We have a rig integrator who is fitting out a sports arena and wants the flying part of a four-rope camera: a stabilised head that hangs over the pitch and points a broadcast camera. They bring the winches and ropes, and each site picks its own camera. The ropes are 5 mm, with one single-mode fibre in the core and a stopper on the end. They carry picture and commands, but no power. A winch can pull 890 N. The ropes rise anywhere from nearly level to 30°, and can tip whatever they hold by 25° in any direction. An emergency stop is about 1 g. Some sites add a separate fibre line, which needs its own anchor.

The camera is a 12 V, 30 W box type, 90 x 134 x 166 mm, with 3/8-16 threads below, 1/4-20 on top and a B4 zoom; 4.5 kg in all. Pan has to be endless at 360°/s, tilt 105° down to 45° up at 280°/s, roll 35° each way at 40°/s. The horizon must stay level, and any swing after a start should be gone in 4 s. It has to run 6 hours on the 14.4 V V-mount packs that crews already own. Keep it under 22 kg ready to fly, and within 50 x 85 x 115 cm with the camera level and the ropes off, so it fits their flight case. Expect drizzle under open roofs, and people handling it with the power off. The integrator's technician must be able to change drive bearings on site, without heat.

We'll build about 20 a year. I'd like to be near €25,000 each without camera and lens, with no more than €6,000 of tooling altogether. We're a jobbing metal shop: nobody here lays up composites, and I won't pay for press or moulding dies.

---

## What the ropes do to it

At full payload I expect 19.8 kg, or 194 N. Four equal ropes at 5° then carry 194 / (4 x sin 5°) = 560 N each; I size for the winch's 890 N. A rope rising 30° from a carrier tipped 25° stands 55° to the carrier. With the 4.0 kg camera and lens drawn here, 11.6 kg hangs below the mast, and a 1 g stop pushes it sideways with 114 N.

## Main choices

| Question | Chosen | Rejected | Why it loses |
|---|---|---|---|
| Hanging | Mast in a free two-axis gimbal | Head bolted to the carrier | Roll would need 25 + 35 = 60° each way |
| Swing | Vane damper on each gimbal axis | Counterweight on top | About 10 kg at battery height; the limit leaves 2 kg |
| Batteries | On top of the mast | Behind the neck | 2.8 kg at 0.3 m adds 0.25 kg m² to the 0.45 that pan turns |
| Drives | Direct | Geared | Gear friction drags the camera along with the mast |
| Neck and yoke | Hollow castings | Carbon; milled halves | No lay-up here; the neck alone would need about 40 kg of billet |

## A mast that hangs plumb and stops swinging

About 17.4 kg hangs 193 mm below the gimbal: 17.4 x 9.81 x 0.193 = 33 N m/rad. With an estimated 3.05 kg m² and dampers of 8 N m s/rad, swing decays at 8 / (2 x 3.05) = 1.3 per second, so 2% is left after 3 s.

Both axes swing 30°. Sleeved steel pins in arc slots then take the blow, estimated at 55 N m. The inner bearings stand only 71 mm apart, so an outer stop loads them with 55 / 0.071 = 775 N plus weight. They are 22 mm bearings; the outer pair, 171 mm apart, is 16 mm.

The mast is 38.1 x 6.35 mm tube. A 1 g stop puts about 14 MPa into it at the hub's screw hole. The thick wall is there to hold M5 threads.

## Rope ends

Each corner fork holds a knuckle that lifts on a 6 mm pin, and a socket that swivels on a 5 mm bolt. In a straight pull the bolt is the most stressed of these: 445 N x 6.6 mm / 12.3 mm³ = 240 MPa, of 940 in class 10.9. The pin has less in hand: 445 N x 7.25 mm / 21.2 mm³ = 152 MPa, of 450 in A4-70. A fifth fork takes the separate fibre line on a 5 mm bolt with a locking nut. A ringed pin, as at the ropes, would slide there: no bush steadies it, and its ring would stand 1.9 mm off the cheek. The fork is 31 mm wide, so the swivels' 35 mm bolt is too short for the nut, and this one is 40 mm long.

## Balancing the head without dead weight

The tilt axis lies 92 mm ahead of the mast, so camera and cradle balance neck, roll drive and yoke. The camera sits 20 mm to the right, against the single tilt motor on the left. It slides sideways to balance roll, and fore and aft to balance tilt. The neck is high enough for the leads behind the camera to pass under the pan drum with about 35 mm to spare at the worst roll angle.

At rest the neck carries at most 93 N x 0.395 m = 37 N m near the roll drum. A 55 mm round tube with the same 3.5 mm wall would see 5 MPa, so the section serves stiffness and room for leads.

## Three drives, two motor sizes

| Axis | Needs | Has |
|---|---|---|
| Pan | About 0.45 kg m² to 360°/s | 2.4 N m rated: 1.2 s; 4.8 N m peak: 0.6 s |
| Roll | 9.5 kg, balanced | 1.25 N m holds 13 mm of imbalance; 3 N m peak |
| Tilt | About 0.1 kg m² to 280°/s | 1.25 N m rated: 0.4 s; 3 N m peak |

Peak torque follows from the boards' 6.7 A: 2.4 x 6.7 / 3.35 = 4.8 N m. Roll has the hardest bearing duty. With 93 N taken at the tilt axis and bearings 40 mm apart, the front one carries 93 x 392 / 40 = 910 N, or 1.3 kN in a sideways 1 g stop and 1.8 kN in one on the way down, against 3.4 kN. The rear one carries 93 x 352 / 40 = 820 N, at worst 1.6 kN, against 2.9 kN. Roll and tilt share motor, shaft, spacer and bearing ring, which serves the cost aim. Pins and rubber buffers stop both axes when the power is off.

## Materials and processes at twenty a year

| Pieces | Material | Process and what it asks |
|---|---|---|
| Neck, yoke | A356 | Cast hollow; drums bored, faces drilled |
| Carrier, knuckles, bridge, hub | 7075 | Milled; inside corners rounded for the cutter |
| Rope sockets | 7075 | Turned, then milled |
| Drive shafts, nuts | 7075 | Turned; shafts' keyways milled |
| Trunnions | 42CrMo4 | Turned, flats milled |
| Mast | 6061 | Stock tube, sawn and drilled |
| Rings, cups, spacers, collars, rims, hub plug | 6061 | Turned; spacers' keyways slotted, cups' notches and plug's stop slot milled |
| Side boxes, clamps, beam, camera plate | 6061 | Milled |
| Tray | 6061 | Laser-cut, then tapped |
| Uprights, fibre bracket, lids, round covers | 5052 | Laser-cut; the first two bent |
| Top cover | 3003 | Spun: a former, no press die |
| Stop buffers | NBR | Cut from sheet |
| Boards | FR4 | Etched and assembled |

Motors, bearings, encoders, dampers, slip ring, battery plates, 15 mm camera rods and connectors are bought.

## Power and light through turning joints

Two 230 Wh packs in series give 28.8 V. All drives at peak plus the converter take 3 x 6.3 + 2.6 = 21.5 A, within the packs' 25 A. Four fused pairs cross the slip ring on eight 10 A ways.

The rope fibres cross the gimbal in slack loops to a box on the mast. Two fibres go on through a rotary joint inside the slip ring. From there to the cradle's side boxes, all leads run inside neck, shafts and yoke; short leads outside go on to camera and lens.

## Assembly and service

Cups and stators are bonded into the castings. Shafts go in with their front bearings; then come rear bearings, nuts and circlips. The yoke bolts to the roll shaft, and the mast to the pan shaft. Leads are drawn through before the boards and covers go on. Carrier, top housing, cradle and rope ends follow.

Drizzle would creep under bare side-box lids, so the lids, and the post clamps on them, are bedded in neutral silicone. A 2 mm bead has 3.1 mm² and lies on a 2.5 mm rim, so it fills gaps of up to 3.1 / 2.5 = 1.2 mm, far more than a milled rim and a flat lid leave. A rubber gasket loses: the camera hangs on the lids, and would move against the gyro in the box.

Apart from medium thread locker on the nuts, which hand tools break, nothing is bonded to a shaft, and the drive bearings are light push fits, so they come out cold.

## Check against the brief

| Target | Verdict |
|---|---|
| 22 kg | Met by estimate: 19.3 kg with a 4.0 kg camera and lens, 19.8 kg with 4.5 kg |
| 50 x 85 x 115 cm | Met: 453 x 730 x 1,037 mm |
| Payload and camera threads | Met: 3/8-16 below, 1/4-20 on top; 12 V x 5 A = 60 W for the 30 W camera; 0.5 kg more in the lens leaves tilt (0.5 x 140 - 4.5 x 12) x 0.00981 = 0.16 N m of its 1.25; see pan balance below |
| Axis ranges | Met: pan endless, tilt -120 to +50°, roll ±40° |
| Axis speeds | Met by calculation: pan, the hungriest, takes 12 V for its rated current and 2.4 / 3.35 x 6.3 = 4.5 V for its speed, of at least 26 V |
| 25° tip, ropes to 30° | Met at rest: gimbal 30°, rope lift about 60°; not whenever it starts or brakes, see below |
| Level horizon | To be tested |
| Swing gone in 4 s | 3 s calculated; to be tested |
| 890 N rope pull | Met by calculation in a straight pull, with the lift pin at 152 of 450 MPa; sideways pulls to be tested |
| 1 g stop | To be tested |
| 6 hours on the crews' packs | Not shown: two 230 Wh, 25 A packs give 460 Wh / 70 W = 6.6 h, a thin margin on an estimated draw. Before release, measure it with aged packs and ask which packs the crews own; smaller packs run shorter and may not give the peak current |
| Fibre in ropes, extra anchor | Provided; fibre loops to be tested |
| Drizzle | To be tested, with a rain cover on the camera |
| Handling with power off | Not met: stops fitted, tilt lock missing; to be tested |
| Bearings changed without heat | Met, but the leads have to be drawn out of the shafts first, a preload ring chosen for the new bearings, and the silicone under the side-box lids cut, renewed and left to cure |
| €25,000 and €6,000 tooling | Not costed; parts, casting patterns and the spinning former must be quoted before release; shared drives, stock tube, laser-cut sheet and a spun cover serve it |

Trade-offs, some with a change to make:

- A 2 m/s² start swings the mast an estimated 15°, so the stops touch if the carrier is already tipped more than 15° that way. At 25° only 5° is left, or 4.2° with the lean in the next point, and the stops touch from about 2 x 4.2 / 15 = 0.56 m/s². A limit there of 0.4 m/s² on starts and braking, which leaves room for braking straight after a start but slows the camera, must be tried out and agreed with the integrator before release.
- The head is balanced about pan for 4.0 kg. Another 0.5 kg leans the mast by 0.5 x 92 / (17.4 x 193) = 0.8°, which tilt must take out.
- There are no brakes, so an unbalanced cradle falls onto its buffers at a lens change and can crush a hand. Before release, tilt needs a mechanical lock, tried with the lens off. Where it can grip between side box and yoke, clear of stop slots, screws and leads, is still to be worked out. Without lens and shade it must hold about 1.7 x 9.81 x 0.14 = 2.3 N m, or 2.2 x 9.81 x 0.14 = 3.0 N m where the other 0.5 kg of a full payload is all in the lens, and a hand's push besides.
- A failed stator means sending back the casting it is bonded into.
- The camera needs its own rain cover. The silicone under the side-box lids has to be cut and renewed whenever they come off, and the lids must be sprayed as a test before release.

design.py (build123d, millimetres) builds the pieces and their assembly, and ends with product, the parts list, where each made piece names the folder of its shop programs. Its other words: bodies: what moves as one, the first standing still; joins: how the copies of a body hold; joints: a tree, each at 0 in the pose drawn; stops: copies that meet at the end of a range; cables: drawn only; order: each copy with the way it comes from, and how far; show: about six seconds of the product at work; stands: false if it is held, hung or bolted down; part_of: the larger machine; yearly: how many are made in a year; spec: the ratings, loads, sizes and flows of such a product; drives: what moves each axis; tools: tool points with their payload. Part 1 of 4:

FILE: design.py
"""Flying unit of a four-rope camera: carrier, gimballed mast, battery housing and a direct-drive pan, roll and tilt head."""
import functools
import math
from collections import namedtuple

from build123d import *


# Main sizes; heights count from the roll axis
AXIS_Z = 107.8  # the roll axis, above the foot of the posts
PAN_Z = 381  # top of the pan ring
GIMBAL_Z = 489
ROLL_Y = -256  # face of the roll ring
TILT_X, TILT_Y = 156, 92  # faces of the tilt rings; the cradle lies so far ahead of the mast that it balances neck, roll drive and yoke about the pan axis

CARRIER_YAW, OUTER_POSE, INNER_POSE, ROLL_POSE, TILT_POSE = 20, -14, 19, 4, -3
ROPE_POSES = [(30, 3), (20.5, -1), (22, -3.5), (23, 0)]  # lift and swivel: far, left, near, right
GIMBAL_SWING, ROLL_SWING, TILT_DOWN, TILT_UP = 30, 40, -120, 50
LIFT_SWING, SWIVEL_SWING = 60.5, 108

# Fits and threads
FIT = 0.05  # play of a pilot or a bonded seat
TIGHT, BEARING_TIGHT = 0.02, 0.01  # interference of a pressed dowel and of a pivot bearing
LEAD = 0.5  # lead-in chamfer
PITCH = {2.5: 0.45, 3: 0.5, 4: 0.7, 5: 0.8, 6: 1, 9: 0.5}
CLEAR, BOARD_HOLE = {2.5: 2.9, 3: 3.4, 4: 4.5, 5: 5.5}, 2.7
SHEET_PLAY = 0.6  # on a diameter that is laser-cut

ARM_WALL = 3.5
NECK_CREST, NECK_BLEND, YOKE_BLEND = 13, 5, 2.5
NECK_ROWS = [(-5, 329, 64, 54), (-56, 327, 64, 54), (-111, 318, 64, 54), (-166, 300, 64, 55), (-216, 270, 64, 56),
             (-255, 228, 64, 57), (-282, 172, 64, 58), (-297, 106, 63, 59), (-302, 45, 62, 60), (-303, 0, 62, 60)]  # y, z, wide, deep
YOKE_ROWS = [(191, TILT_Y, 44, 30), (191, 0, 46, 31), (191, -83, 49, 33), (186, -143, 52, 36), (160, -193, 55, 39),
             (110, -219, 57, 41), (55, -223, 58, 42), (0, -223, 58, 42)]  # x, y, high, deep
HUB_BACK, HUB_FRONT = -247, -193
WEB_T, WEB_BORE = 6, 36  # a web, cast in the yoke's hub, is bolted to the roll shaft

# Joints; depths count from the face of the bearing ring
Bearing = namedtuple("Bearing", "bore od ball balls")
Motor = namedtuple("Motor", "od stack length gap_d bore rim")
Joint = namedtuple("Joint", "drum ring_d ring_t screws motor stack_at bearing flange_d flange_t hollow journal wall_at cup")
BEARING_30, BEARING_40, BEARING_50 = Bearing(30, 42, 3, 22), Bearing(40, 52, 3, 28), Bearing(50, 65, 3.75, 28)
BEARING_WIDE, BEARING_SUNK, LIP = 7, 0.5, 1.5
SMALL_MOTOR, PAN_MOTOR = Motor(70, 18, 28, 51, 40, 2), Motor(85, 23, 34, 63, 51, 2.2)
AIR_GAP, MAGNET_OVER, WINDING_ROOM, SLOTS, POLES = 0.6, 2, 1, 18, 20
PAN = Joint(drum=95, ring_d=95, ring_t=14, screws=16, motor=PAN_MOTOR, stack_at=25.5, bearing=BEARING_50, flange_d=74, flange_t=9, hollow=42, journal=46, wall_at=63.5, cup=30)
ROLL = Joint(drum=80, ring_d=80, ring_t=3, screws=6, motor=SMALL_MOTOR, stack_at=15, bearing=BEARING_40, flange_d=57, flange_t=7, hollow=33, journal=30, wall_at=47.5, cup=42)
TILT = ROLL._replace(cup=20)
SHAFT_BORE, NUT_THREAD, NUT_PITCH, NUT_T, RELIEF, RELIEF_UNDER = 22.2, 28, 1, 5.5, 2, 1.7  # the relief lies mostly under the rear bearing
PRELOAD_T, SLIDING = 1, 0.02  # the nut clamps both inner rings, the spacer and a ring that is chosen for the preload, solid against the shaft's shoulder
CLIP_D, CLIP_GROOVE, CLIP_SLOT, CLIP_T, CLIP_EDGE, CLIP_PLAY = 26, 24.9, 1.3, 1.2, 1.7, 0.3  # a circlip DIN 471 behind the nut keeps it on the shaft
KEY_WIDE, KEY_LONG, KEY_SUNK, KEY_OUT, KEY_AHEAD = 3, 10, 1.8, 1.4, 14.5  # DIN 6885, between shaft and spacer, ahead of the cup's floor
SPACER_NOSE, PAN_JOURNAL_END = 37, 42.5
DAM_HIGH, DAM_WALL, DAM_GAP = 3, 2, 0.5  # a dam on the pan ring stands under the shaft's flange and keeps rain from the bearing
JOINT_STOP_R, JOINT_STOP_ANGLE, JOINT_SLOT, JOINT_SLOT_DEEP = 32, 30, 4.8, 4  # stops that save the harness when the drives are off
ROLL_STOP, TILT_STOP, ROLL_STOP_OUT, TILT_STOP_OUT = 45, 93, 6, 8.5  # half of each pin's free arc, and how far it stands out
BUFFER_ARC, BUFFER_WIDE, BUFFER_T = 20, 4.7, 4.76  # a rubber buffer fills each end of these slots
SHAFT_STEP, FLANGE_PCD, FLANGE_SCREWS = 2.5, 50, 6
IDLER_LONG, IDLER_FLOAT = 9, 1  # the idler's shaft slides in its bearing and takes up the cradle's width; its shoulder keeps the bearing off the flange
CUP_WALL, SKIRT_WALL, NOTCH_WIDE, NOTCH_R, NOTCH_LEFT = 1.3, 1, 12, 25, 12  # cable notch in the cups
POST_R, POST_LOW = 29, 10  # the four cover screws stand on a square
COVER_T, RIM_T, RIM_WIDE, RIM_SPIGOT, RIM_BORE, RIM_ACCESS = 1.52, 4, 4.5, 5, 38, 9
SEAL_CORD, SEAL_DEEP, DRAIN_D = 1.5, 1.2, 2  # an O-ring under each cover, and a drain in the lowest point of the pan drum
ENCODER_BORE, ENCODER_OD, ENCODER_T, READER_T = 40, 45, 4, 5
READER_HOLES = [(-8, -27.5), (8, -27.5)]
DRIVE_BOARD_D, DRIVE_BOARD_T, GROMMET_HOLE, BOARD_NOTCH_R, BOARD_SLOT = 65, 2, 12, 22, 5
GROMMET_D, GROMMET_BORE, GROMMET_LIP = 16, 8, 2
# Mouths of the drive board's sockets; supply and motor plugs have 21 mm free before them
SUPPLY_PLUG, MOTOR_PLUG, ENCODER_PLUG, CAN_IN_PLUG, CAN_OUT_PLUG = (-4, 14), (-4, -14), (9, -23.5), (15, 0), (-3, 25)
SLIP_RING_AT, SLIP_RING_PCD, SLIP_RING_LONG, SLIP_RING_FLANGE, SLIP_RING_STUB, SLIP_RING_END = 33, 30, 38, 2.5, 14, 43.5
SLIP_ROTOR_D, TONGUE_R, TONGUE_WIDE, TONGUE_HIGH = 11, 8.5, 4.7, 5  # the rotor's tongue stands in the slot of the pan board, which turns it, and ends short of the motor plug
PLUG_D, PLUG_T, PLUG_SPIGOT, PLUG_CLOCK, HARNESS_HOLE = 82, 6.5, 4, 60, 30

# Mast and top housing
MAST_D, MAST_WALL, MAST_PLAY = 38.1, 6.35, 0.2  # drawn tube, 1 1/2 x 1/4 inch
COLLAR_D, COLLAR_H, COLLAR_FLANGE, COLLAR_T, COLLAR_PCD, COLLAR_SCREWS = 46, 38, 59, 4, 52, 12
COLLAR_SEAT, COLLAR_PILOT, CROSS_SCREW_Z, FIBRE_HOLE, FIBRE_HOLE_Z, FIBRE_HOLE_ANGLE = 6, 3, 24, 10, 14, 45  # an LC plug passes the fibre hole
COLLAR_ANGLE, TRAY_Z = 137, 742
TRAY_D, TRAY_T, HOOD_WALL, HOOD_SKIRT, HOOD_SCREWS = 228, 6.35, 1.21, 4, (45, 135, 225, 315)
HOOD_R, HOOD_HIGH, HOOD_FLAT, HOOD_DOME, HOOD_CROWN, HOOD_KNUCKLE = TRAY_D / 2 + SHEET_PLAY, 196, 45, 22, 150, 25
HOOD_STEP, HOOD_STEP_ROUNDS, HOOD_SCREW_HOLE = 5, (2.5, 0.8), 4  # the cover's shoulder rests on the tray
HOOD_NOTCH, HOOD_NOTCH_DEEP, HOOD_KEY_IN = 3.5, 9.5, 8  # a notch in its rim drops over a pin in the tray and lines up the knobs' holes
SHEET_T, SHEET_R = 3.04, 3.2
UPRIGHT_Y, UPRIGHT_WIDE, UPRIGHT_HIGH, UPRIGHT_FOOT = 22, 104, 150, 24
UPRIGHT_FEET = [(-46, 15), (46, 15)]
VPLATE_HOLES = [(x, z) for x in (-30, 30) for z in (35, 135)]
VPLATE_SIZE, PACK_SIZE, PACK_Z = (84, 14, 136), (96, 55, 150), 83  # V-mount
POWER_BOARD, POWER_BOARD_X, POWER_HOLES = (42, 76), 75, [(x, y) for x in (-17, 17) for y in (-34, 34)]
BOARD_T, SWITCH_X, SWITCH_D = 1.6, -80, 22
PACK_PLUGS, SWITCH_PLUG, HEAD_PLUG, XT60_PITCH = [(9, 25), (-9, 25)], (0, 3), (0, -26), 7.2  # on the power board
FIBRE_BOX, FIBRE_BOX_R, FIBRE_ARM, FIBRE_LEG, FIBRE_ARM_WIDE = (24, 26, 20), 61.5, 38, 20, 24
FIBRE_BOX_HOLES, FIBRE_PLUG_R, FIBRE_PORTS, LC_PLUG = [(55, -7), (55, 7)], 67, (-5, 5), (6.5, 5)

# Carrier; z counts from the gimbal's axes
FRAME_HALF, BAR_WIDE, BAR_HIGH, FRAME_TOP = 94, 12, 15, 13
FRAME_FILLET = 5
LUG_HIGH, LUG_ROUND, LIFT_R, LIFT_PIN = 20, 8, 164, 6
BUSH_OD, BUSH_LONG = 8, 15
FORK_WIDE, FORK_GAP, FORK_BACK, FORK_FILLET = 28, 16, 11, 3.3
BOSS_WIDE, SIDE_FORK_WIDE, SIDE_FORK_GAP, SIDE_FORK_ROOT, SIDE_PIN_X = 54, 31, 19, 120, 150  # the side fork takes a separate fibre line
EYE_D, EYE_HOLE, EYE_T, EYE_X, EYE_Y, EYE_Z = 17, 11, 3, 109, 62, 6
TIES_X, TIE_WIDE, TIE_T, BAR_COUPLER_X = (-65, 11, 62), 3.6, 1.1, -48  # the fibre leads are tied along the far left bar
Pivot = namedtuple("Pivot", "od wide flange flange_t inner_ring_od outer_ring_bore collar_t")  # a flanged bearing, and the trunnion's collar behind it
OUTER_PIVOT = Pivot(16, 5, 18, 1.1, 10.6, 13.4, 2)  # F688
INNER_PIVOT = Pivot(22, 7, 25, 1.5, 12.1, 19.2, 1.5)  # F608; this pair stands close together and carries the blow of the outer stops
PIVOT_BORE, SHIM_T, PIVOT_THREAD = 8, 1, 11  # the shim is chosen to take up the end play
OUTER_GAP, INNER_GAP = OUTER_PIVOT.flange_t + SHIM_T, INNER_PIVOT.flange_t + SHIM_T
STOP_PIN, STOP_IN, STOP_DEEP, OUTER_STOP_R, INNER_STOP_R = 4, 6.5, 7, 21, 18  # two opposite pins at each pivot reach into slots, and spare its own bearing the blow
STOP_SLEEVE, STOP_SLEEVE_LONG = 8, 8
DAMPER_D, DAMPER_LONG, DAMPER_FLANGE, DAMPER_ROTOR = 24, 20, (33, 25, 3), 11  # one on each axis of the gimbal
DAMPER_HOLES = [(x, y) for x in (-13, 13) for y in (-9, 9)]
TRUNNION_IN, TRUNNION_COLLAR, TRUNNION_END, TRUNNION_FLATS = 11, 11, 28, 6  # it is the pivot there, and turns the damper
CROSS_PIN, CROSS_PIN_LONG, CROSS_PIN_AT = 3, 24, 4
BRIDGE_HALF, RAIL_T, RAIL_HIGH, RAIL_BOSS = 82, 7, 20, 30
END_T, END_HIGH, END_SCREW_X, END_SCREW_Z = 14, 36, 10, 5
HUB_FLAT, HUB_LONG, HUB_LOW, HUB_HIGH, HUB_EAR, HUB_EAR_WIDE, HUB_FILLET = 31, 50, 17, 33, 37, 20, 8
HUB_SCREW_X, HUB_SCREW_Z, SLIT = 31.5, (21, 28.5), 1.5
HUB_LOCK_Z = -9  # a cross screw into the mast sets the hub's height and angle, and carries the mast if the clamp relaxes
KNUCKLE_T, KNUCKLE_HIGH, KNUCKLE_TAIL, KNUCKLE_FLANK, KNUCKLE_LONG = 15.6, 26, 8, 34, 32.5
SWIVEL_X, SWIVEL_PIN, TANG_T, TANG_D, TANG_ROOT, TANG_PLAY = 25, 5, 8, 13, 2.4, 0.4
SWIVEL_BUSH_OD, TANG_END = 7, 7.5  # the tang turns on its pin in a wrapped bush, ISO 3547
SOCKET_SHOULDER, SOCKET_LONG, SOCKET_D, SOCKET_TIP, WINDOW_WIDE, WINDOW = 13, 64, 16, 12, 8, (18, 34)
ROPE_D, ROPE_TAIL, ROPE_DRAWN, STRAP_Z, STRAP_LONG, COUPLER_D = 5, 225, 620, 143, 22, 6
COUPLER_ENDS, BREAKOUT_Z, BREAKOUT_LONG = (-4, 46), 197, 16  # the rope's fibre comes out of its braid in a potted sleeve

# Cradle; y counts from the tilt axis
BOX_X, BOX_BACK, BOX_FRONT, BOX_HIGH, BOX_DEEP, BOX_CORNER, BOX_CHAMFER = 151, -131, 35, 76, 30, 10, 3
BOX_WALL, BOX_PAD, BOX_PAD_BACK, BOX_BOSS, BOX_FILLET, LID_T = 2.5, 6, -41, 10, 3.5, 3.04
LID_SCREWS = [(x, y) for x in (BOX_BACK + 7, (BOX_BACK + BOX_FRONT) / 2, BOX_FRONT - 7) for y in (6 - BOX_HIGH / 2, BOX_HIGH / 2 - 6)]
GYRO_BOARD, GYRO_BOARD_X, GYRO_HOLES = (62, 48), -68, [(x, y) for x in (-27, 27) for y in (-19, 19)]
SOCKETS_Y, SOCKET_Z, SOCKET_DEEP, SOCKET_NUT, PORTS_Y = (-18, 0, 18), 18, 11, 2.5, (-11, 0, 11)
ROD_D, ROD_FOOT, LEFT_ROD, RIGHT_ROD, TOP_ROD, TOP_ROD_Z = 15, -102, 200, 150, 150, 86  # 15 mm camera rods
CLAMP_T, CLAMP_SCREW, CLAMP_END, POST_CLAMP_HIGH, ROD_OFFSET = 22, 13, 19, 30, 19
POST_CLAMP_HOLES = [(13, -9), (13, 9)]
POST_X, POST_Y = BOX_X - BOX_DEEP - LID_T - CLAMP_T / 2, -36
BEAM_T, BEAM_SLOT, BEAM_SCREW_X, BEAM_POCKET_X = 14, 76, 14, 72
PLATE_WIDE, PLATE_T, PLATE_BACK, PLATE_FRONT, PLATE_SLOT = 50, 10, -135, 0, (-120, -58)
CAMERA_X, MOUNT_Y, CAMERA_SIZE, MOUNT_BOSS, LENS_Z = 20, 22, (90, 166, 134), 9, 8
TRIPOD_D, TRIPOD_Y, SHOE_D, SHOE_Y = 9.525, (-68, -108), 6.35, -40  # 3/8-16 below, 1/4-20 on top
BAYONET_D, BAYONET_TURN, LENS_FRONT, LENS_D, SHADE_SIZE = 50, 50, 225, 96, (166, 126, 42)  # B4 mount

Hole_ = namedtuple("Hole_", "at along d depth kind", defaults=["drill"])  # kind: drill, blind, ream, tap or blind tap
UP, DOWN = (Align.CENTER, Align.CENTER, Align.MIN), (Align.CENTER, Align.CENTER, Align.MAX)


def polar(r, angle):
    return r * math.cos(math.radians(angle)), r * math.sin(math.radians(angle))


def circle_of(d, count, start=0):
    return [polar(d / 2, start + 360 * k / count) for k in range(count)]


def rod(d, a, b):
    a, b = Vector(a), Vector(b)
    return Solid.make_cylinder(d / 2, (b - a).length, Plane(a, z_dir=b - a))


def drill(holes):
    """Cuts these holes into the part that is being built; under a blind thread the core hole runs on for two pitches."""
    for h in holes:
        at, along = Vector(h.at), Vector(h.along).normalized()
        add(rod(h.d, at, at + along * h.depth), mode=Mode.SUBTRACT)
        if h.kind == "blind tap":
            add(rod(h.d - PITCH[h.d], at, at + along * (h.depth + 2 * PITCH[h.d])), mode=Mode.SUBTRACT)


def half_section(*corners):
    """The section of a turned piece from corners (diameter, z) or (diameter, z, chamfer)."""
    points = [Vector(c[0] / 2, 0, c[1]) for c in corners]
    outline = []
    for k, (c, p) in enumerate(zip(corners, points)):
        sides = (points[k - 1], points[(k + 1) % len(points)])
        outline += [p + (q - p).normalized() * c[2] for q in sides] if len(c) > 2 else [p]
    return Face(Wire.make_polygon(outline))


def stop_slot(r, middle, half, wide):
    """The arc about the origin in which a stop pin swings."""
    with BuildSketch() as slot:
        SlotArc(Edge.make_circle(r, start_angle=middle - half, end_angle=middle + half), wide)
    return slot.sketch


def gimbal_slots(r):
    return [stop_slot(r, middle, GIMBAL_SWING - 0.4, STOP_SLEEVE + 0.3) for middle in (0, 180)]


PIN_ARC = math.degrees(STOP_PIN / 2 / JOINT_STOP_R)


def joint_slot(middle, free):
    return stop_slot(JOINT_STOP_R, middle, free + PIN_ARC + BUFFER_ARC, JOINT_SLOT)


POSTS = circle_of(2 * POST_R, 4, 45)


def drum_ends(j):
    """Depths of a drum's two faces."""
    return j.ring_t, j.wall_at + j.cup + COVER_T - RIM_T


def ring_holes(j):
    return circle_of((j.drum + j.motor.od) / 2, j.screws, 180 / j.screws)


# ---------------------------------------------------------------- neck and yoke

PAN_SEAT = Plane((0, 0, PAN_Z), x_dir=(0, -1, 0), z_dir=(0, 0, 1))  # z points to the shaft's flange, x to the arm
ROLL_SEAT = Plane((0, ROLL_Y, 0), x_dir=(0, 0, 1), z_dir=(0, 1, 0))
TILT_SEATS = [Plane((s * TILT_X, TILT_Y, 0), x_dir=(0, -1, 0), z_dir=(-s, 0, 0)) for s in (-1, 1)]


def drum(j, seat):
    """Outside diameter, bore and the middles of both faces."""
    return j.drum, j.motor.od + FIT, *(seat.from_local_coords((0, 0, -z)) for z in drum_ends(j))


def drum_threads(j, seat):
    return [Hole_(seat.from_local_coords((x, y, -j.ring_t)), -seat.z_dir, 2.5, 7, "blind tap") for x, y in ring_holes(j)]


NECK_DRUMS = [drum(PAN, PAN_SEAT), drum(ROLL, ROLL_SEAT)]
NECK_HOLES = drum_threads(PAN, PAN_SEAT) + drum_threads(ROLL, ROLL_SEAT)
YOKE_DRUMS = [*(drum(TILT, seat) for seat in TILT_SEATS), (ROLL.drum, SMALL_MOTOR.od + FIT, Vector(0, HUB_BACK, 0), Vector(0, HUB_FRONT, 0))]
YOKE_HOLES = [h for seat in TILT_SEATS for h in drum_threads(TILT, seat)]
FLANGE_HOLES = circle_of(FLANGE_PCD, FLANGE_SCREWS)
WEB_SEAT = ROLL_SEAT.offset(HUB_BACK - ROLL_Y)
WEB_SECTION = half_section((WEB_BORE + FIT, 0, LEAD), (ROLL.drum - 4, 0), (ROLL.drum - 4, WEB_T), (WEB_BORE + FIT, WEB_T, LEAD))
WEB_HOLES = [Hole_(WEB_SEAT.from_local_coords((x, y, 0)), WEB_SEAT.z_dir, CLEAR[4], WEB_T) for x, y in FLANGE_HOLES]


def diamond(plane, wide, deep, wall):
    """The neck's section: a rhombus on its corner, with round crests."""
    a, b = wide / 2 - NECK_CREST, deep / 2 - NECK_CREST
    outline = Wire.make_polygon([(a, 0), (0, b), (-a, 0), (0, -b)]).offset_2d(NECK_CREST - wall)
    start = outline.param_at_point((0, deep / 2 - wall, 0))
    return Wire([Edge.make_spline([plane.from_local_coords(outline @ ((start + k / 32) % 1)) for k in range(32)], periodic=True)])


def oval(plane, high, deep, wall):
    return Wire([Edge.make_ellipse(high / 2 - wall, deep / 2 - wall, plane)])


def swept_arm(points, sizes, across, section, wall, count):
    """A loft through sections that stand square to a smooth centre line."""
    line = Edge.make_spline(points)
    marks = [0, *(line.param_at_point(p) for p in points[1:-1]), 1]
    wires = []
    for t in (k / count for k in range(count + 1)):
        i = min(sum(m <= t for m in marks), len(marks) - 1) - 1
        size = [a + (b - a) * (t - marks[i]) / (marks[i + 1] - marks[i]) for a, b in zip(sizes[i], sizes[i + 1])]
        wires.append(section(Plane(line @ t, x_dir=across, z_dir=line % t), *size, wall))
    return Solid.make_loft(wires)


@functools.cache
def neck_arm(wall=0):
    return swept_arm([Vector(0, y, z) for y, z, *_ in NECK_ROWS], [r[2:] for r in NECK_ROWS], (1, 0, 0), diamond, wall, 14)


@functools.cache
def yoke_arm(wall=0):
    rows = [(-x, *rest) for x, *rest in YOKE_ROWS[:-1]] + YOKE_ROWS[::-1]
    return swept_arm([Vector(x, y, 0) for x, y, *_ in rows], [r[2:] for r in rows], (0, 0, 1), oval, wall, 30)


def blended(arm, drums, radius):
    """The arm with its drums, and a fillet where they meet."""
    with BuildPart() as skin:
        add(arm)
        add(drums)
        curves = skin.edges().filter_by(GeomType.BSPLINE)
        fillet([e for e in curves if all(arm.shells()[0].distance_to(e @ t) < 0.01 and min(d.shells()[0].distance_to(e @ t) for d in drums) < 0.01 for t in (0.3, 0.7))], radius)
    return skin.part


def cast_link(arm, drums, blend, holes):
    skin, room = blended(arm(), [rod(d, a, b) for d, _, a, b in drums], blend), arm(ARM_WALL)
    with BuildPart() as link:
        add(skin)
        add(room, mode=Mode.SUBTRACT)
        for _, bore, a, b in drums:
            long = (b - a).length
            mouths = half_section((0, -1), (bore + 2 * LEAD + 2, -1), (bore, LEAD), (bore, long - LEAD), (bore + 2 * LEAD + 2, long + 1), (0, long + 1))
            add(Plane(a, z_dir=b - a) * Solid.revolve(mouths, 360, Axis.Z), mode=Mode.SUBTRACT)
        drill(holes)
    return link.part


def make_neck():
    return cast_link(neck_arm, NECK_DRUMS, NECK_BLEND, NECK_HOLES)


def make_yoke():
    link, section = cast_link(yoke_arm, YOKE_DRUMS, YOKE_BLEND, YOKE_HOLES), WEB_SEAT * WEB_SECTION
    with BuildPart() as yoke:
        add(link)
        revolve(section, Axis.Y)
        drill(WEB_HOLES)
    return yoke.part


# ---------------------------------------------------------------- joints

BEARING_FOOT = BEARING_SUNK + BEARING_WIDE
CUP_FLOOR = BEARING_WIDE + LIP


def ring_section(j):
    back, od = j.stack_at - (j.motor.length - j.motor.stack) / 2 - WINDING_ROOM, j.bearing.od
    recess = [(j.motor.od - 8, -back), (j.motor.od - 8, -BEARING_FOOT - LIP)] if back > BEARING_FOOT + LIP else []
    mouth = [(od, DAM_HIGH, 0.3), (od + 2 * DAM_WALL, DAM_HIGH, 0.3), (od + 2 * DAM_WALL, 0)] if j is PAN else [(od, 0, 0.3)]
    return half_section(*mouth, (j.ring_d, 0, 0.3), (j.ring_d, -j.ring_t), (j.motor.od, -j.ring_t), (j.motor.od, -back, LEAD), *recess,
                        (od - 2 * LIP, -BEARING_FOOT - LIP), (od - 2 * LIP, -BEARING_FOOT), (od, -BEARING_FOOT))


JOINT_STOP = polar(JOINT_STOP_R, JOINT_STOP_ANGLE)


def ring_drilling(j):
    stop = [] if j is PAN else [Hole_((*JOINT_STOP, 0), (0, 0, -1), STOP_PIN + 0.03, BEARING_FOOT + LIP, "ream")]
    return [Hole_((x, y, 0), (0, 0, -1), CLEAR[2.5], j.ring_t) for x, y in ring_holes(j)] + stop


def bearing_ring(j):
    with BuildPart() as ring:
        revolve(ring_section(j), Axis.Z)
        drill(ring_drilling(j))
    return ring.part


def make_pan_ring():
    return bearing_ring(PAN)


def make_bearing_ring():
    return bearing_ring(ROLL)


def shaft_head(j):
    """From the bore's mouth over the flange to the front bearing's seat."""
    inside_dam = j.bearing.od - 2 * DAM_GAP
    underside = [(j.flange_d, DAM_HIGH + DAM_GAP), (inside_dam, DAM_HIGH + DAM_GAP), (inside_dam, BEARING_SUNK)] if j is PAN else [(j.flange_d, BEARING_SUNK)]
    return [(j.hollow, j.flange_t, LEAD), (j.flange_d, j.flange_t, LEAD), *underside, (j.bearing.bore + 2 * LIP, BEARING_SUNK),
            (j.bearing.bore + 2 * LIP, -BEARING_SUNK), (j.bearing.bore, -BEARING_SUNK)]


SHAFT_SEAT, THREAD_ROOT = BEARING_30.bore - SLIDING, NUT_THREAD - 1.5 * NUT_PITCH
CLIP_AT = NUT_T + CLIP_PLAY  # behind the cup's floor


def shaft_section(j, step):
    journal = [(j.journal - FIT, -BEARING_WIDE), (j.journal - FIT, -PAN_JOURNAL_END, LEAD), (SHAFT_SEAT, -PAN_JOURNAL_END)] if j is PAN else [(SHAFT_SEAT, -BEARING_WIDE)]
    relief, groove = RELIEF_UNDER - j.wall_at, -j.wall_at - CLIP_AT
    end = groove - CLIP_SLOT - CLIP_EDGE
    return half_section(*shaft_head(j), (j.bearing.bore, -BEARING_WIDE, LEAD), *journal, (SHAFT_SEAT, relief, 0.3), (THREAD_ROOT, relief), (THREAD_ROOT, relief - RELIEF),
                        (NUT_THREAD, relief - RELIEF), (NUT_THREAD, groove, 0.7), (CLIP_GROOVE, groove), (CLIP_GROOVE, groove - CLIP_SLOT), (CLIP_D, groove - CLIP_SLOT),
                        (CLIP_D, end, 0.3), (SHAFT_BORE, end, LEAD), (SHAFT_BORE, -step, LEAD), (j.hollow, -step))


def nut_thread(j):
    return {"male": True, "d": NUT_THREAD, "pitch": NUT_PITCH, "from": [0, 0, RELIEF_UNDER - RELIEF - j.wall_at], "to": [0, 0, -j.wall_at - CLIP_AT]}


def key_seat(j):
    """The floor of a shaft's keyway."""
    return Plane((BEARING_30.bore / 2 - KEY_SUNK, 0, KEY_AHEAD - j.wall_at), x_dir=(0, 0, 1), z_dir=(1, 0, 0))


COLLAR_HOLES = circle_of(COLLAR_PCD, COLLAR_SCREWS)
SLIP_RING_HOLES = circle_of(SLIP_RING_PCD, 3)
JOINT_SHAFT_HOLES = [Hole_((x, y, ROLL.flange_t), (0, 0, -1), 4, ROLL.flange_t - BEARING_SUNK, "tap") for x, y in FLANGE_HOLES]
PAN_SHAFT_HOLES = ([Hole_((x, y, PAN.flange_t), (0, 0, -1), 3, 6.8, "blind tap") for x, y in COLLAR_HOLES]
                   + [Hole_((x, y, -SLIP_RING_AT), (0, 0, -1), 2.5, 6.5, "blind tap") for x, y in SLIP_RING_HOLES])
IDLER_SEAT, IDLER_SHOULDER, IDLER_SHOULDER_Z = TILT.bearing.bore - SLIDING, TILT.bearing.bore + 2 * LIP, IDLER_FLOAT - BEARING_SUNK
IDLER_SECTION = half_section((TILT.hollow, TILT.flange_t, LEAD), (TILT.flange_d, TILT.flange_t, LEAD), (TILT.flange_d, IDLER_FLOAT), (IDLER_SHOULDER, IDLER_FLOAT),
                             (IDLER_SHOULDER, IDLER_SHOULDER_Z), (IDLER_SEAT, IDLER_SHOULDER_Z), (IDLER_SEAT, -IDLER_LONG, LEAD), (TILT.hollow, -IDLER_LONG, LEAD))


def drive_shaft(j, step, holes):
    with BuildPart() as shaft:
        revolve(shaft_section(j, step), Axis.Z)
        with BuildSketch(key_seat(j)):
            SlotOverall(KEY_LONG, KEY_WIDE)
        extrude(amount=KEY_WIDE, mode=Mode.SUBTRACT)
        drill(holes)
    return shaft.part


def make_pan_shaft():
    return drive_shaft(PAN, SLIP_RING_AT, PAN_SHAFT_HOLES)


def make_joint_shaft():
    return drive_shaft(ROLL, SHAFT_STEP, JOINT_SHAFT_HOLES)


def make_idler_shaft():
    with BuildPart() as shaft:
        revolve(IDLER_SECTION, Axis.Z)
        drill(JOINT_SHAFT_HOLES)
    return shaft.part


SPACER_BORE, KEYWAY_R, SPACER_STEP = BEARING_30.bore + SLIDING, BEARING_30.bore / 2 + KEY_OUT, BEARING_FOOT - PAN_JOURNAL_END - LEAD


def spacer_section(j):
    """The spacer reaches from the front bearing to the preload ring. The rotor is bonded on it, and comes off the shaft with it."""
    collar_d, collar = j.bearing.bore + 2 * LIP + LEAD, BEARING_FOOT + MAGNET_OVER - j.stack_at
    seat, seat_end, end = j.motor.bore - FIT, collar - j.motor.stack - 2 * MAGNET_OVER, BEARING_FOOT + BEARING_WIDE + PRELOAD_T - j.wall_at
    bore = [(SPACER_BORE, SPACER_STEP, LEAD), (j.journal, SPACER_STEP), (j.journal, 0, 0.3)] if j is PAN else [(SPACER_BORE, 0, 0.3)]
    return half_section((collar_d, 0, 0.3), (collar_d, collar), (seat, collar), (seat, seat_end, LEAD), (SPACER_NOSE, seat_end), (SPACER_NOSE, end, 0.3), (SPACER_BORE, end, 0.3), *bore)


def rotor_spacer(j):
    with BuildPart() as spacer:
        revolve(spacer_section(j), Axis.Z)
        Box(KEYWAY_R, KEY_WIDE, j.wall_at, align=(Align.MIN, Align.CENTER, Align.MAX), mode=Mode.SUBTRACT)
    return spacer.part


def make_pan_spacer():
    return rotor_spacer(PAN)


def make_rotor_spacer():
    return rotor_spacer(ROLL)


NUT_SHOULDER = NUT_T - ENCODER_T


def nut_section(bore=NUT_THREAD):
    face = BEARING_30.bore + 2 * LIP
    mouth = 0.2 + (NUT_THREAD - bore) / 2
    return half_section((bore, 0, mouth), (face, 0), (face, 0.5), (ENCODER_BORE + 2, 0.5), (ENCODER_BORE + 2, NUT_SHOULDER), (ENCODER_BORE - FIT, NUT_SHOULDER),
                        (ENCODER_BORE - FIT, NUT_T, 0.3), (bore, NUT_T, mouth))


NUT_HOLES = [Hole_((x, y, NUT_T), (0, 0, -1), 2.5, 3, "blind") for x, y in circle_of((NUT_THREAD + ENCODER_BORE) / 2, 2)]  # for a pin spanner


def make_shaft_nut():
    with BuildPart() as nut:
        revolve(nut_section(), Axis.Z)
        drill(NUT_HOLES)
    return nut.part


def cover_seat(j):
    """Inside and outside diameter of the ledge on which a cover's O-ring lies."""
    return j.motor.od - 2 * CUP_WALL, j.drum - 2 * RIM_WIDE + SHEET_PLAY


def bright_rim(j, z, ledge=0):
    """From the spigot over the rim to the ledge under the cover, which lies at z."""
    face, seat = z + COVER_T, cover_seat(j)[1]
    return [(j.motor.od, face - RIM_T), (j.drum, face - RIM_T), (j.drum, face, 0.8), (seat, face), (seat, z - ledge)]


def cup_front(j):
    return j.stack_at + j.motor.stack - j.wall_at


def cup_section(j):
    """The cup's floor lies at z = 0; its skirt is the stator's shoulder."""
    inside, skirt, od = cover_seat(j)[0], j.motor.od - 2 * SKIRT_WALL, BEARING_30.od
    return half_section((od, 0, 0.3), (od, -BEARING_WIDE), (od - 2 * LIP, -BEARING_WIDE), (od - 2 * LIP, -CUP_FLOOR), (skirt, -CUP_FLOOR), (skirt, cup_front(j)),
                        (j.motor.od, cup_front(j), 0.3), *bright_rim(j, j.cup, SEAL_DEEP), (inside, j.cup - SEAL_DEEP), (inside, 0))


CUP_HOLES = [Hole_((x, y, 0), (0, 0, -1), 2.5, CUP_FLOOR, "tap") for x, y in POSTS + READER_HOLES]


def bearing_cup(j):
    with BuildPart() as cup:
        revolve(cup_section(j), Axis.Z)
        with BuildSketch(Plane.XY.offset(cup_front(j))):
            with Locations((NOTCH_R + j.drum / 2, 0)):
                SlotOverall(j.drum, NOTCH_WIDE)
        extrude(amount=j.cup - NOTCH_LEFT - cup_front(j), mode=Mode.SUBTRACT)
        drill(CUP_HOLES)
    return cup.part


def make_pan_cup():
    return bearing_cup(PAN)


def make_roll_cup():
    return bearing_cup(ROLL)


def make_tilt_cup():
    return bearing_cup(TILT)


RIM_FOOT = COVER_T - RIM_T - RIM_SPIGOT
RIM_SECTION = half_section((RIM_BORE, 0, LEAD), (RIM_BORE, RIM_FOOT, LEAD), (TILT.motor.od, RIM_FOOT, LEAD), *bright_rim(TILT, 0))
RIM_HOLES = ([Hole_((x, y, 0), (0, 0, -1), 2.5, -RIM_FOOT, "tap") for x, y in POSTS]
             + [Hole_((x, y, 0), (0, 0, -1), RIM_ACCESS, -RIM_FOOT) for x, y in FLANGE_HOLES])  # the flange screws and their key pass here


def make_cover_rim():
    with BuildPart() as rim:
        revolve(RIM_SECTION, Axis.Z)
        with BuildSketch():
            Circle(cover_seat(TILT)[1] / 2)
            Circle(cover_seat(TILT)[0] / 2, mode=Mode.SUBTRACT)
        extrude(amount=-SEAL_DEEP, mode=Mode.SUBTRACT)
        drill(RIM_HOLES)
    return rim.part


def round_cover(j):
    with BuildPart() as cover:
        with BuildSketch():
            Circle(j.drum / 2 - RIM_WIDE)
            with Locations(*POSTS):
                Circle(CLEAR[2.5] / 2, mode=Mode.SUBTRACT)
            if j is PAN:
                Circle(DRAIN_D / 2, mode=Mode.SUBTRACT)
        extrude(amount=COVER_T)
    return cover.part


def make_drum_cover():
    return round_cover(ROLL)


def make_pan_cover():
    return round_cover(PAN)


PLUG_SEAT = ROLL_Y + ROLL.flange_t - HUB_BACK  # the roll shaft's flange, from the hub's back face
PLUG_SECTION = half_section((ROLL.flange_d + FIT, -PLUG_T, LEAD), (PLUG_D, -PLUG_T, LEAD), (PLUG_D, 0, LEAD), (WEB_BORE, 0), (WEB_BORE, PLUG_SPIGOT, LEAD),
                            (HARNESS_HOLE, PLUG_SPIGOT, LEAD), (HARNESS_HOLE, PLUG_SEAT), (ROLL.flange_d + FIT, PLUG_SEAT))
LOCK_ANGLES, LOCK_Z, LOCK_LONG = (-PLUG_CLOCK, 180 - PLUG_CLOCK), -4, 14
PLUG_HOLES = ([Hole_((x, y, 0), (0, 0, -1), CLEAR[4], -PLUG_SEAT) for x, y in FLANGE_HOLES]
              + [Hole_((*polar(PLUG_D / 2, a), LOCK_Z), (*polar(-1, a), 0), 3, (PLUG_D - ROLL.flange_d) / 2 + 0.5, "tap") for a in LOCK_ANGLES])


def make_hub_plug():
    """It centres the yoke on the roll shaft; the yoke's six screws clamp and clock it between the two."""
    slot = Plane.XY.offset(-PLUG_T) * joint_slot(JOINT_STOP_ANGLE, ROLL_STOP)
    with BuildPart() as plug:
        revolve(PLUG_SECTION, Axis.Z)
        extrude(slot, JOINT_SLOT_DEEP, dir=(0, 0, 1), mode=Mode.SUBTRACT)
        drill(PLUG_HOLES)
    return plug.part


def make_stop_buffer():
    """Its square end, which the pin meets, lies on the x axis."""
    arc = stop_slot(JOINT_STOP_R, 0, BUFFER_ARC, BUFFER_WIDE)
    with BuildPart() as buffer:
        with BuildSketch():
            add(arc)
            split(bisect_by=Plane.XZ, keep=Keep.BOTTOM)
        extrude(amount=BUFFER_T)
    return buffer.part


BOARD_NOTCHES = (0, -90)  # for the motor's and the encoder's leads
PEG_D, PEG_BACK = 3, 4.6  # pegs of the Micro-Fit 3.0 sockets
PEGS = [(x - PEG_BACK, y) for x, y in (SUPPLY_PLUG, MOTOR_PLUG)]


def make_drive_board():
    with BuildPart() as board:
        with BuildSketch():
            Circle(DRIVE_BOARD_D / 2)
            for angle in BOARD_NOTCHES:
                with Locations(polar(BOARD_NOTCH_R + NOTCH_WIDE, angle)):
                    SlotOverall(2 * NOTCH_WIDE, NOTCH_WIDE, rotation=angle, mode=Mode.SUBTRACT)
            Circle(GROMMET_HOLE / 2, mode=Mode.SUBTRACT)
            Rectangle(BOARD_SLOT, DRIVE_BOARD_D, align=(Align.CENTER, Align.MAX), mode=Mode.SUBTRACT)  # the board slides off the harness here
            with Locations(*PEGS):
                Circle(PEG_D / 2, mode=Mode.SUBTRACT)
            with Locations(*POSTS):
                Circle(BOARD_HOLE / 2, mode=Mode.SUBTRACT)
        extrude(amount=DRIVE_BOARD_T)
    return board.part


def plain_board(size, holes):
    with BuildPart() as board:
        with BuildSketch():
            RectangleRounded(*size, 3)
            with Locations(*holes):
                Circle(BOARD_HOLE / 2, mode=Mode.SUBTRACT)
        extrude(amount=BOARD_T)
    return board.part


def make_gyro_board():
    return plain_board(GYRO_BOARD, GYRO_HOLES)


def make_power_board():
    return plain_board(POWER_BOARD, POWER_HOLES)


# ---------------------------------------------------------------- mast and top housing

COLLAR_Z = PAN_Z + PAN.flange_t
MAST_LONG = TRAY_Z - COLLAR_Z - 2 * COLLAR_SEAT
CROSS_ANGLES = (0, 90, 180, 270)
COLLAR_SECTION = half_section((HARNESS_HOLE, -COLLAR_PILOT, LEAD), (PAN.hollow - FIT, -COLLAR_PILOT, LEAD), (PAN.hollow - FIT, 0), (COLLAR_FLANGE, 0, 0.3), (COLLAR_FLANGE, COLLAR_T, 0.3),
                              (COLLAR_D, COLLAR_T), (COLLAR_D, COLLAR_H, LEAD), (MAST_D + MAST_PLAY, COLLAR_H, LEAD), (MAST_D + MAST_PLAY, COLLAR_SEAT), (HARNESS_HOLE, COLLAR_SEAT))


def radial(d_outside, z, angle, d, kind="drill"):
    return Hole_((*polar(d_outside / 2, angle), z), (*polar(-1, angle), 0), d, 8, kind)


COLLAR_DRILLING = ([Hole_((x, y, 0), (0, 0, 1), CLEAR[3], COLLAR_T) for x, y in COLLAR_HOLES]
                   + [radial(COLLAR_D, CROSS_SCREW_Z, a, CLEAR[5]) for a in CROSS_ANGLES] + [radial(COLLAR_D, FIBRE_HOLE_Z, FIBRE_HOLE_ANGLE, FIBRE_HOLE)])
MAST_HOLES = ([radial(MAST_D, z, a, 5, "tap") for z in (CROSS_SCREW_Z - COLLAR_SEAT, MAST_LONG - CROSS_SCREW_Z + COLLAR_SEAT) for a in CROSS_ANGLES]
              + [radial(MAST_D, FIBRE_HOLE_Z - COLLAR_SEAT, FIBRE_HOLE_ANGLE, FIBRE_HOLE),
                 radial(MAST_D, GIMBAL_Z + HUB_LOCK_Z - COLLAR_Z - COLLAR_SEAT, CARRIER_YAW + 180 - COLLAR_ANGLE, 5, "tap")])


def make_mast_collar():
    with BuildPart() as collar:
        revolve(COLLAR_SECTION, Axis.Z)
        drill(COLLAR_DRILLING)
    return collar.part


def make_mast():
    with BuildPart() as mast:
        with BuildSketch():
            Circle(MAST_D / 2)
            Circle(MAST_D / 2 - MAST_WALL, mode=Mode.SUBTRACT)
        extrude(amount=MAST_LONG)
        drill(MAST_HOLES)
    return mast.part


TRAY_HOLES = [(SWITCH_X, 0, SWITCH_D + SHEET_PLAY), (0, 0, PAN.hollow + SHEET_PLAY)]
TRAY_THREADS = ([Hole_((x, y, TRAY_T), (0, 0, -1), 3, TRAY_T, "tap") for x, y in COLLAR_HOLES]
                + [Hole_((x, s * (UPRIGHT_Y + y), TRAY_T), (0, 0, -1), 4, TRAY_T, "tap") for s in (-1, 1) for x, y in UPRIGHT_FEET]
                + [Hole_((POWER_BOARD_X + x, y, TRAY_T), (0, 0, -1), 2.5, TRAY_T, "tap") for x, y in POWER_HOLES]
                + [Hole_((*polar(TRAY_D / 2, a), TRAY_T / 2), (*polar(-1, a), 0), 3, 8, "blind tap") for a in HOOD_SCREWS])
TRAY_KEY_HOLE = Hole_((TRAY_D / 2, 0, TRAY_T / 2), (-1, 0, 0), CROSS_PIN, HOOD_KEY_IN + 1, "blind")


def make_tray():
    with BuildPart() as tray:
        with BuildSketch():
            Circle(TRAY_D / 2)
            for x, y, d in TRAY_HOLES:
                with Locations((x, y)):
                    Circle(d / 2, mode=Mode.SUBTRACT)
        extrude(amount=TRAY_T)
        drill([*TRAY_THREADS, TRAY_KEY_HOLE])
    return tray.part


HOOD_HOLES = [Hole_((*polar(HOOD_R + HOOD_WALL, a), HOOD_HIGH - HOOD_SKIRT - TRAY_T / 2), (*polar(-1, a), 0), HOOD_SCREW_HOLE, HOOD_WALL + 0.5) for a in HOOD_SCREWS]


def hood_line():
    """The inside of the top cover, from the middle of its crown to its rim."""
    drum_r, shoulder = HOOD_R - HOOD_STEP, HOOD_HIGH - HOOD_SKIRT - TRAY_T
    with BuildLine() as line:
        FilletPolyline((0, 0), (HOOD_FLAT, 0), (drum_r, HOOD_DOME), (drum_r, shoulder), (HOOD_R, shoulder), (HOOD_R, HOOD_HIGH), radius=(HOOD_CROWN, HOOD_KNUCKLE, *HOOD_STEP_ROUNDS))
    return line.wire()


def make_top_cover():
    inside = hood_line()
    section = Plane.XZ * Face(inside.offset_2d(HOOD_WALL, side=Side.RIGHT))
    with BuildPart() as cover:
        revolve(section, Axis.Z)
        with Locations((HOOD_R, 0, HOOD_HIGH)):
            Box(2 * HOOD_STEP, HOOD_NOTCH, HOOD_NOTCH_DEEP, align=DOWN, mode=Mode.SUBTRACT)
        drill(HOOD_HOLES)
    return cover.part


def angle_section(foot, leg):
    """A sheet bent square; its outer corner lies at the origin."""
    with BuildSketch() as section:
        Polygon((0, 0), (foot, 0), (foot, SHEET_T), (SHEET_T, SHEET_T), (SHEET_T, leg), (0, leg), align=None)
        fillet(section.vertices().sort_by_distance((SHEET_T, SHEET_T, 0))[0], SHEET_R)
        fillet(section.vertices().sort_by_distance((0, 0, 0))[0], SHEET_R + SHEET_T)
    return section.sketch


def make_battery_upright():
    section = Plane.YZ * angle_section(UPRIGHT_FOOT, UPRIGHT_HIGH)
    with BuildPart() as upright:
        extrude(section, UPRIGHT_WIDE / 2, both=True)
        drill([Hole_((x, y, 0), (0, 0, 1), CLEAR[4], SHEET_T) for x, y in UPRIGHT_FEET])
        drill([Hole_((x, 0, z), (0, 1, 0), CLEAR[3], SHEET_T) for x, z in VPLATE_HOLES])
    return upright.part


FIBRE_ARM_Z = 12  # top of the arm, above its screw
FIBRE_LEG_HOLE = Hole_((0, 0, -FIBRE_ARM_Z), (1, 0, 0), CLEAR[5], SHEET_T)  # drilled after bending


def make_fibre_bracket():
    section = Plane((0, 0, 0), x_dir=(1, 0, 0), z_dir=(0, 1, 0)) * angle_section(FIBRE_ARM, FIBRE_LEG)
    with BuildPart() as bracket:
        extrude(section, FIBRE_ARM_WIDE / 2, both=True)
        drill([FIBRE_LEG_HOLE])
        drill([Hole_((x - COLLAR_D / 2, y, 0), (0, 0, -1), CLEAR[3], SHEET_T) for x, y in FIBRE_BOX_HOLES])
    return bracket.part


# ---------------------------------------------------------------- carrier

CORNERS, PIN_SIDES = (45, 135, 225, 315), (1, 1, -1, -1)
LIFT_Z = FRAME_TOP - LUG_HIGH / 2
SIDE_PIN_Z = -LIFT_Z
BOSS_X, FRAME_OUTSIDE = BRIDGE_HALF + OUTER_GAP, FRAME_HALF + BAR_WIDE / 2
RAIL_Y = HUB_FLAT + INNER_GAP
EYES = [(sx * EYE_X, sy * EYE_Y) for sx, sy in ((1, 1), (-1, 1), (-1, -1), (1, -1))]
FRAME_HOLES = ([Hole_((s * x, 0, 0), (-s, 0, 0), OUTER_PIVOT.od - BEARING_TIGHT, x - BOSS_X, "ream") for s, x in ((-1, FRAME_OUTSIDE), (1, SIDE_FORK_ROOT + 1))]
               + [Hole_((s * FRAME_OUTSIDE, y, 0), (-s, 0, 0), STOP_PIN - TIGHT, FRAME_OUTSIDE - BOSS_X, "ream") for s in (-1, 1) for y in (-OUTER_STOP_R, OUTER_STOP_R)]
               + [Hole_((-FRAME_OUTSIDE, y, z), (1, 0, 0), 3, 7, "blind tap") for y, z in DAMPER_HOLES]
               + [Hole_((SIDE_PIN_X, SIDE_FORK_WIDE / 2, SIDE_PIN_Z), (0, -1, 0), SWIVEL_PIN + 0.1, SIDE_FORK_WIDE)]
               + [Hole_(Vector(LIFT_R, FORK_WIDE / 2, LIFT_Z).rotate(Axis.Z, a), Vector(0, -1, 0).rotate(Axis.Z, a), LIFT_PIN + 0.1, FORK_WIDE) for a in CORNERS])


def fork(angle, root, pin, z, wide):
    """A lug with a rounded nose round a pin, pointing away from the mast."""
    with BuildPart() as lug:
        with BuildSketch(Plane.XZ.rotated((0, 0, angle))) as side:
            with Locations((root, z)):
                Rectangle(pin + LUG_HIGH / 2 - root, LUG_HIGH, align=(Align.MIN, Align.CENTER))
            fillet(side.vertices().group_by(Axis.X)[-1], LUG_ROUND)
        extrude(amount=wide / 2, both=True)
    return lug.part


def make_carrier_frame():
    lugs = [fork(a, FRAME_HALF * math.sqrt(2) - 2, LIFT_R, LIFT_Z, FORK_WIDE) for a in CORNERS]
    lugs += [fork(0, SIDE_FORK_ROOT, SIDE_PIN_X, SIDE_PIN_Z, SIDE_FORK_WIDE)]
    with BuildPart() as frame:
        with BuildSketch(Plane.XY.offset(FRAME_TOP)) as bars:
            Rectangle(2 * FRAME_OUTSIDE, 2 * FRAME_OUTSIDE)
            RectangleRounded(2 * FRAME_HALF - BAR_WIDE, 2 * FRAME_HALF - BAR_WIDE, 2 * FRAME_FILLET, mode=Mode.SUBTRACT)
            with PolarLocations(FRAME_HALF * math.sqrt(2) + 9, 4, 45):
                Rectangle(22, FORK_WIDE)
            with PolarLocations((BOSS_X + FRAME_OUTSIDE) / 2, 2):
                Rectangle(FRAME_OUTSIDE - BOSS_X, BOSS_WIDE)
            with Locations(((FRAME_OUTSIDE + SIDE_FORK_ROOT) / 2, 0)):
                Rectangle(SIDE_FORK_ROOT - FRAME_OUTSIDE, SIDE_FORK_WIDE)
            offset(amount=FORK_FILLET, kind=Kind.ARC)
            offset(amount=-FORK_FILLET, kind=Kind.ARC)
        extrude(amount=-BAR_HIGH)
        with BuildSketch(Plane.XY.offset(FRAME_TOP)):  # the bosses of the outer pivots
            add(bars.sketch_local)
            Rectangle(2 * SIDE_FORK_ROOT, BOSS_WIDE, mode=Mode.INTERSECT)
        extrude(amount=-2 * FRAME_TOP)
        add(lugs)
        with BuildSketch(Plane.XY.offset(EYE_Z)):  # eyes that guide the fibre leads
            with Locations(*[(math.copysign(FRAME_OUTSIDE, x), y) for x, y in EYES]):
                SlotCenterToCenter(2 * (EYE_X - FRAME_OUTSIDE), EYE_D)
            Rectangle(2 * FRAME_HALF, 2 * FRAME_HALF, mode=Mode.SUBTRACT)
            add(bars.sketch_local)
            offset(amount=FORK_FILLET - 0.1, kind=Kind.ARC)
            offset(amount=0.1 - FORK_FILLET, kind=Kind.ARC)
            with Locations(*EYES):
                Circle(EYE_HOLE / 2, mode=Mode.SUBTRACT)
        extrude(amount=EYE_T / 2, both=True)
        with BuildSketch():
            with PolarLocations(LIFT_R - FORK_BACK + 20, 4, 45):
                RectangleRounded(40, FORK_GAP, FORK_FILLET)
            with Locations((SIDE_FORK_ROOT + 25, 0)):
                RectangleRounded(50, SIDE_FORK_GAP, FORK_FILLET)
        extrude(amount=FRAME_TOP, both=True, mode=Mode.SUBTRACT)
        drill(FRAME_HOLES)
    return frame.part


RAIL_HOLES = ([Hole_((0, 0, RAIL_T), (0, 0, -1), INNER_PIVOT.od - BEARING_TIGHT, RAIL_T, "ream")]
              + [Hole_((x, 0, RAIL_T), (0, 0, -1), STOP_PIN - TIGHT, RAIL_T, "ream") for x in (-INNER_STOP_R, INNER_STOP_R)]
              + [Hole_((x, y, RAIL_T), (0, 0, -1), 3, RAIL_T, "tap") for x, y in DAMPER_HOLES]
              + [Hole_((sx * (BRIDGE_HALF - END_SCREW_X), sy * END_SCREW_Z, RAIL_T), (0, 0, -1), CLEAR[4], RAIL_T) for sx in (-1, 1) for sy in (-1, 1)])


def make_bridge_rail():
    with BuildPart() as rail:
        with BuildSketch() as side:
            Polygon(*[(sx * x, sy * high / 2) for sy in (-1, 1) for sx, x, high in ((-sy, BRIDGE_HALF, RAIL_HIGH), (-sy, 50, RAIL_HIGH), (-sy, 20, RAIL_BOSS), (sy, 20, RAIL_BOSS), (sy, 50, RAIL_HIGH), (sy, BRIDGE_HALF, RAIL_HIGH))][::-1], align=None)
            fillet(side.vertices().filter_by_position(Axis.X, -60, 60), 60)
            fillet(side.vertices().filter_by(lambda v: abs(v.X) > BRIDGE_HALF - 1), 3)
        extrude(amount=RAIL_T)
        drill(RAIL_HOLES)
    return rail.part

END_THREADS = [Hole_((s * RAIL_Y, y, -END_SCREW_X), (-s, 0, 0), 4, 10.5, "blind tap") for s in (-1, 1) for y in (-END_SCREW_Z, END_SCREW_Z)]
END_HOLES = [Hole_((0, 0, 0), (0, 0, -1), 6, END_T, "tap"), *END_THREADS]
TRUNNION_END_HOLES = [Hole_((0, 0, 0), (0, 0, -1), PIVOT_BORE, END_T, "ream"), *END_THREADS,
                      *(Hole_((0, s * END_HIGH / 2, -CROSS_PIN_AT), (0, -s, 0), CROSS_PIN, END_HIGH / 2) for s in (-1, 1))]


def bridge_end(holes):
    slots = gimbal_slots(OUTER_STOP_R)
    with BuildPart() as end:
        with BuildSketch():
            Polygon(*[(sx * x, sy * high / 2) for sy in (-1, 1) for sx, x, high in ((sy, RAIL_Y, RAIL_HIGH), (sy, RAIL_Y - 8, END_HIGH), (-sy, RAIL_Y - 8, END_HIGH), (-sy, RAIL_Y, RAIL_HIGH))], align=None)
        extrude(amount=-END_T)
        for slot in slots:
            extrude(slot, STOP_DEEP, dir=(0, 0, -1), mode=Mode.SUBTRACT)
        drill(holes)
    return end.part


def make_bridge_end():
    return bridge_end(END_HOLES)


def make_trunnion_end():
    return bridge_end(TRUNNION_END_HOLES)


TRUNNION_D = PIVOT_BORE - SLIDING
TRUNNION_HOLE = Hole_((0, -TRUNNION_D / 2, -CROSS_PIN_AT), (0, 1, 0), CROSS_PIN, TRUNNION_D)


def collar_faces(p):
    """Where a trunnion's collar meets its bearing, and where the flats begin."""
    return SHIM_T + p.wide, SHIM_T + p.wide + p.collar_t


def trunnion_section(p):
    seat, flats = collar_faces(p)
    return half_section((0, -TRUNNION_IN), (TRUNNION_D, -TRUNNION_IN, LEAD), (TRUNNION_D, seat), (TRUNNION_COLLAR, seat), (TRUNNION_COLLAR, flats),
                        (TRUNNION_D, flats), (TRUNNION_D, TRUNNION_END, LEAD), (0, TRUNNION_END))


def damper_trunnion(p):
    with BuildPart() as trunnion:
        revolve(trunnion_section(p), Axis.Z)
        with Locations((0, 0, collar_faces(p)[1])), GridLocations(0, TRUNNION_FLATS + PIVOT_BORE, 1, 2):
            Box(PIVOT_BORE, PIVOT_BORE, TRUNNION_END, align=UP, mode=Mode.SUBTRACT)
        drill([TRUNNION_HOLE])
    return trunnion.part


def make_trunnion():
    return damper_trunnion(OUTER_PIVOT)


def make_inner_trunnion():
    return damper_trunnion(INNER_PIVOT)


def clamp_holes(at, along, wide, size=4):
    """A clamp screw's way across a slit: free in the near jaw, tapped in the far one."""
    at, along = Vector(at), Vector(along)
    return [Hole_(at, along, CLEAR[size], (wide - SLIT) / 2), Hole_(at, along, size, wide, "tap")]


HUB_HOLES = ([Hole_((0, s * HUB_FLAT, 0), (0, -s, 0), d, HUB_FLAT - MAST_D / 2 + 1, kind) for s, d, kind in ((-1, PIVOT_BORE, "ream"), (1, 6, "tap"))]
             + [Hole_((0, CROSS_PIN_AT - HUB_FLAT, -HUB_LOW), (0, 0, 1), CROSS_PIN, 2 * HUB_LOW), Hole_((-HUB_LONG / 2, 0, HUB_LOCK_Z), (1, 0, 0), CLEAR[5], 8)]
             + [h for z in HUB_SCREW_Z for h in clamp_holes((HUB_SCREW_X, -HUB_EAR_WIDE / 2, z), (0, 1, 0), HUB_EAR_WIDE)])


def make_gimbal_hub():
    slots = [Plane((0, s * HUB_FLAT, 0), x_dir=(-1, 0, 0), z_dir=(0, s, 0)) * slot for s in (-1, 1) for slot in gimbal_slots(INNER_STOP_R)]
    with BuildPart() as hub:
        for low, high in ((-HUB_LOW, HUB_LOW), (HUB_LOW, HUB_HIGH)):
            with BuildSketch(Plane.XY.offset(low)) as plan:
                if low < 0:
                    RectangleRounded(HUB_LONG, 2 * HUB_FLAT, 5)
                else:
                    Circle(HUB_LONG / 2)
                Rectangle(HUB_EAR, HUB_EAR_WIDE, align=(Align.MIN, Align.CENTER))
                fillet(plan.vertices().filter_by(lambda v: abs(abs(v.Y) - HUB_EAR_WIDE / 2) < 0.01 and v.X < HUB_EAR - 1), HUB_FILLET)
            extrude(amount=high - low)
        Cylinder((MAST_D + MAST_PLAY) / 2, 2 * HUB_HIGH, mode=Mode.SUBTRACT)
        Box(HUB_EAR, SLIT, 2 * HUB_HIGH, align=(Align.MIN, Align.CENTER, Align.CENTER), mode=Mode.SUBTRACT)
        for slot in slots:
            extrude(slot, -STOP_DEEP, mode=Mode.SUBTRACT)
        drill(HUB_HOLES)
    return hub.part


KNUCKLE_HOLES = [Hole_((0, 0, KNUCKLE_T / 2), (0, 0, -1), BUSH_OD, KNUCKLE_T, "ream"), Hole_((SWIVEL_X, KNUCKLE_HIGH / 2, 0), (0, -1, 0), SWIVEL_PIN + 0.1, KNUCKLE_HIGH)]


def make_rope_knuckle():
    tail = KNUCKLE_TAIL / math.sin(math.radians(KNUCKLE_FLANK))  # the wedge's flanks stop the lift on the fork's floor
    shoulder = KNUCKLE_HIGH / 2 / math.tan(math.radians(KNUCKLE_FLANK)) - tail
    with BuildPart() as knuckle:
        with BuildSketch() as side:
            Polygon((-tail, 0), (shoulder, -KNUCKLE_HIGH / 2), (KNUCKLE_LONG, -KNUCKLE_HIGH / 2), (KNUCKLE_LONG, KNUCKLE_HIGH / 2), (shoulder, KNUCKLE_HIGH / 2), align=None)
            fillet(side.vertices().sort_by(Axis.X)[0], KNUCKLE_TAIL)
            fillet(side.vertices().group_by(Axis.X)[-1], 2)
            with Locations((SWIVEL_X - 10, 0)):
                RectangleRounded(KNUCKLE_LONG, TANG_T + TANG_PLAY, FORK_FILLET, align=(Align.MIN, Align.CENTER), mode=Mode.SUBTRACT)
        extrude(amount=KNUCKLE_T / 2, both=True)
        drill(KNUCKLE_HOLES)
    return knuckle.part


SOCKET_SECTION = half_section((0, -TANG_END), (TANG_D, -TANG_END, 4), (TANG_D, SOCKET_SHOULDER), (SOCKET_D, SOCKET_SHOULDER, LEAD), (SOCKET_D, WINDOW[1]),
                              (SOCKET_TIP, SOCKET_LONG, 1), (0, SOCKET_LONG))
SOCKET_HOLES = [Hole_((0, TANG_T / 2, 0), (0, -1, 0), SWIVEL_BUSH_OD, TANG_T, "ream"), Hole_((0, 0, SOCKET_LONG), (0, 0, -1), ROPE_D + 0.2, SOCKET_LONG - WINDOW[1] + 2)]
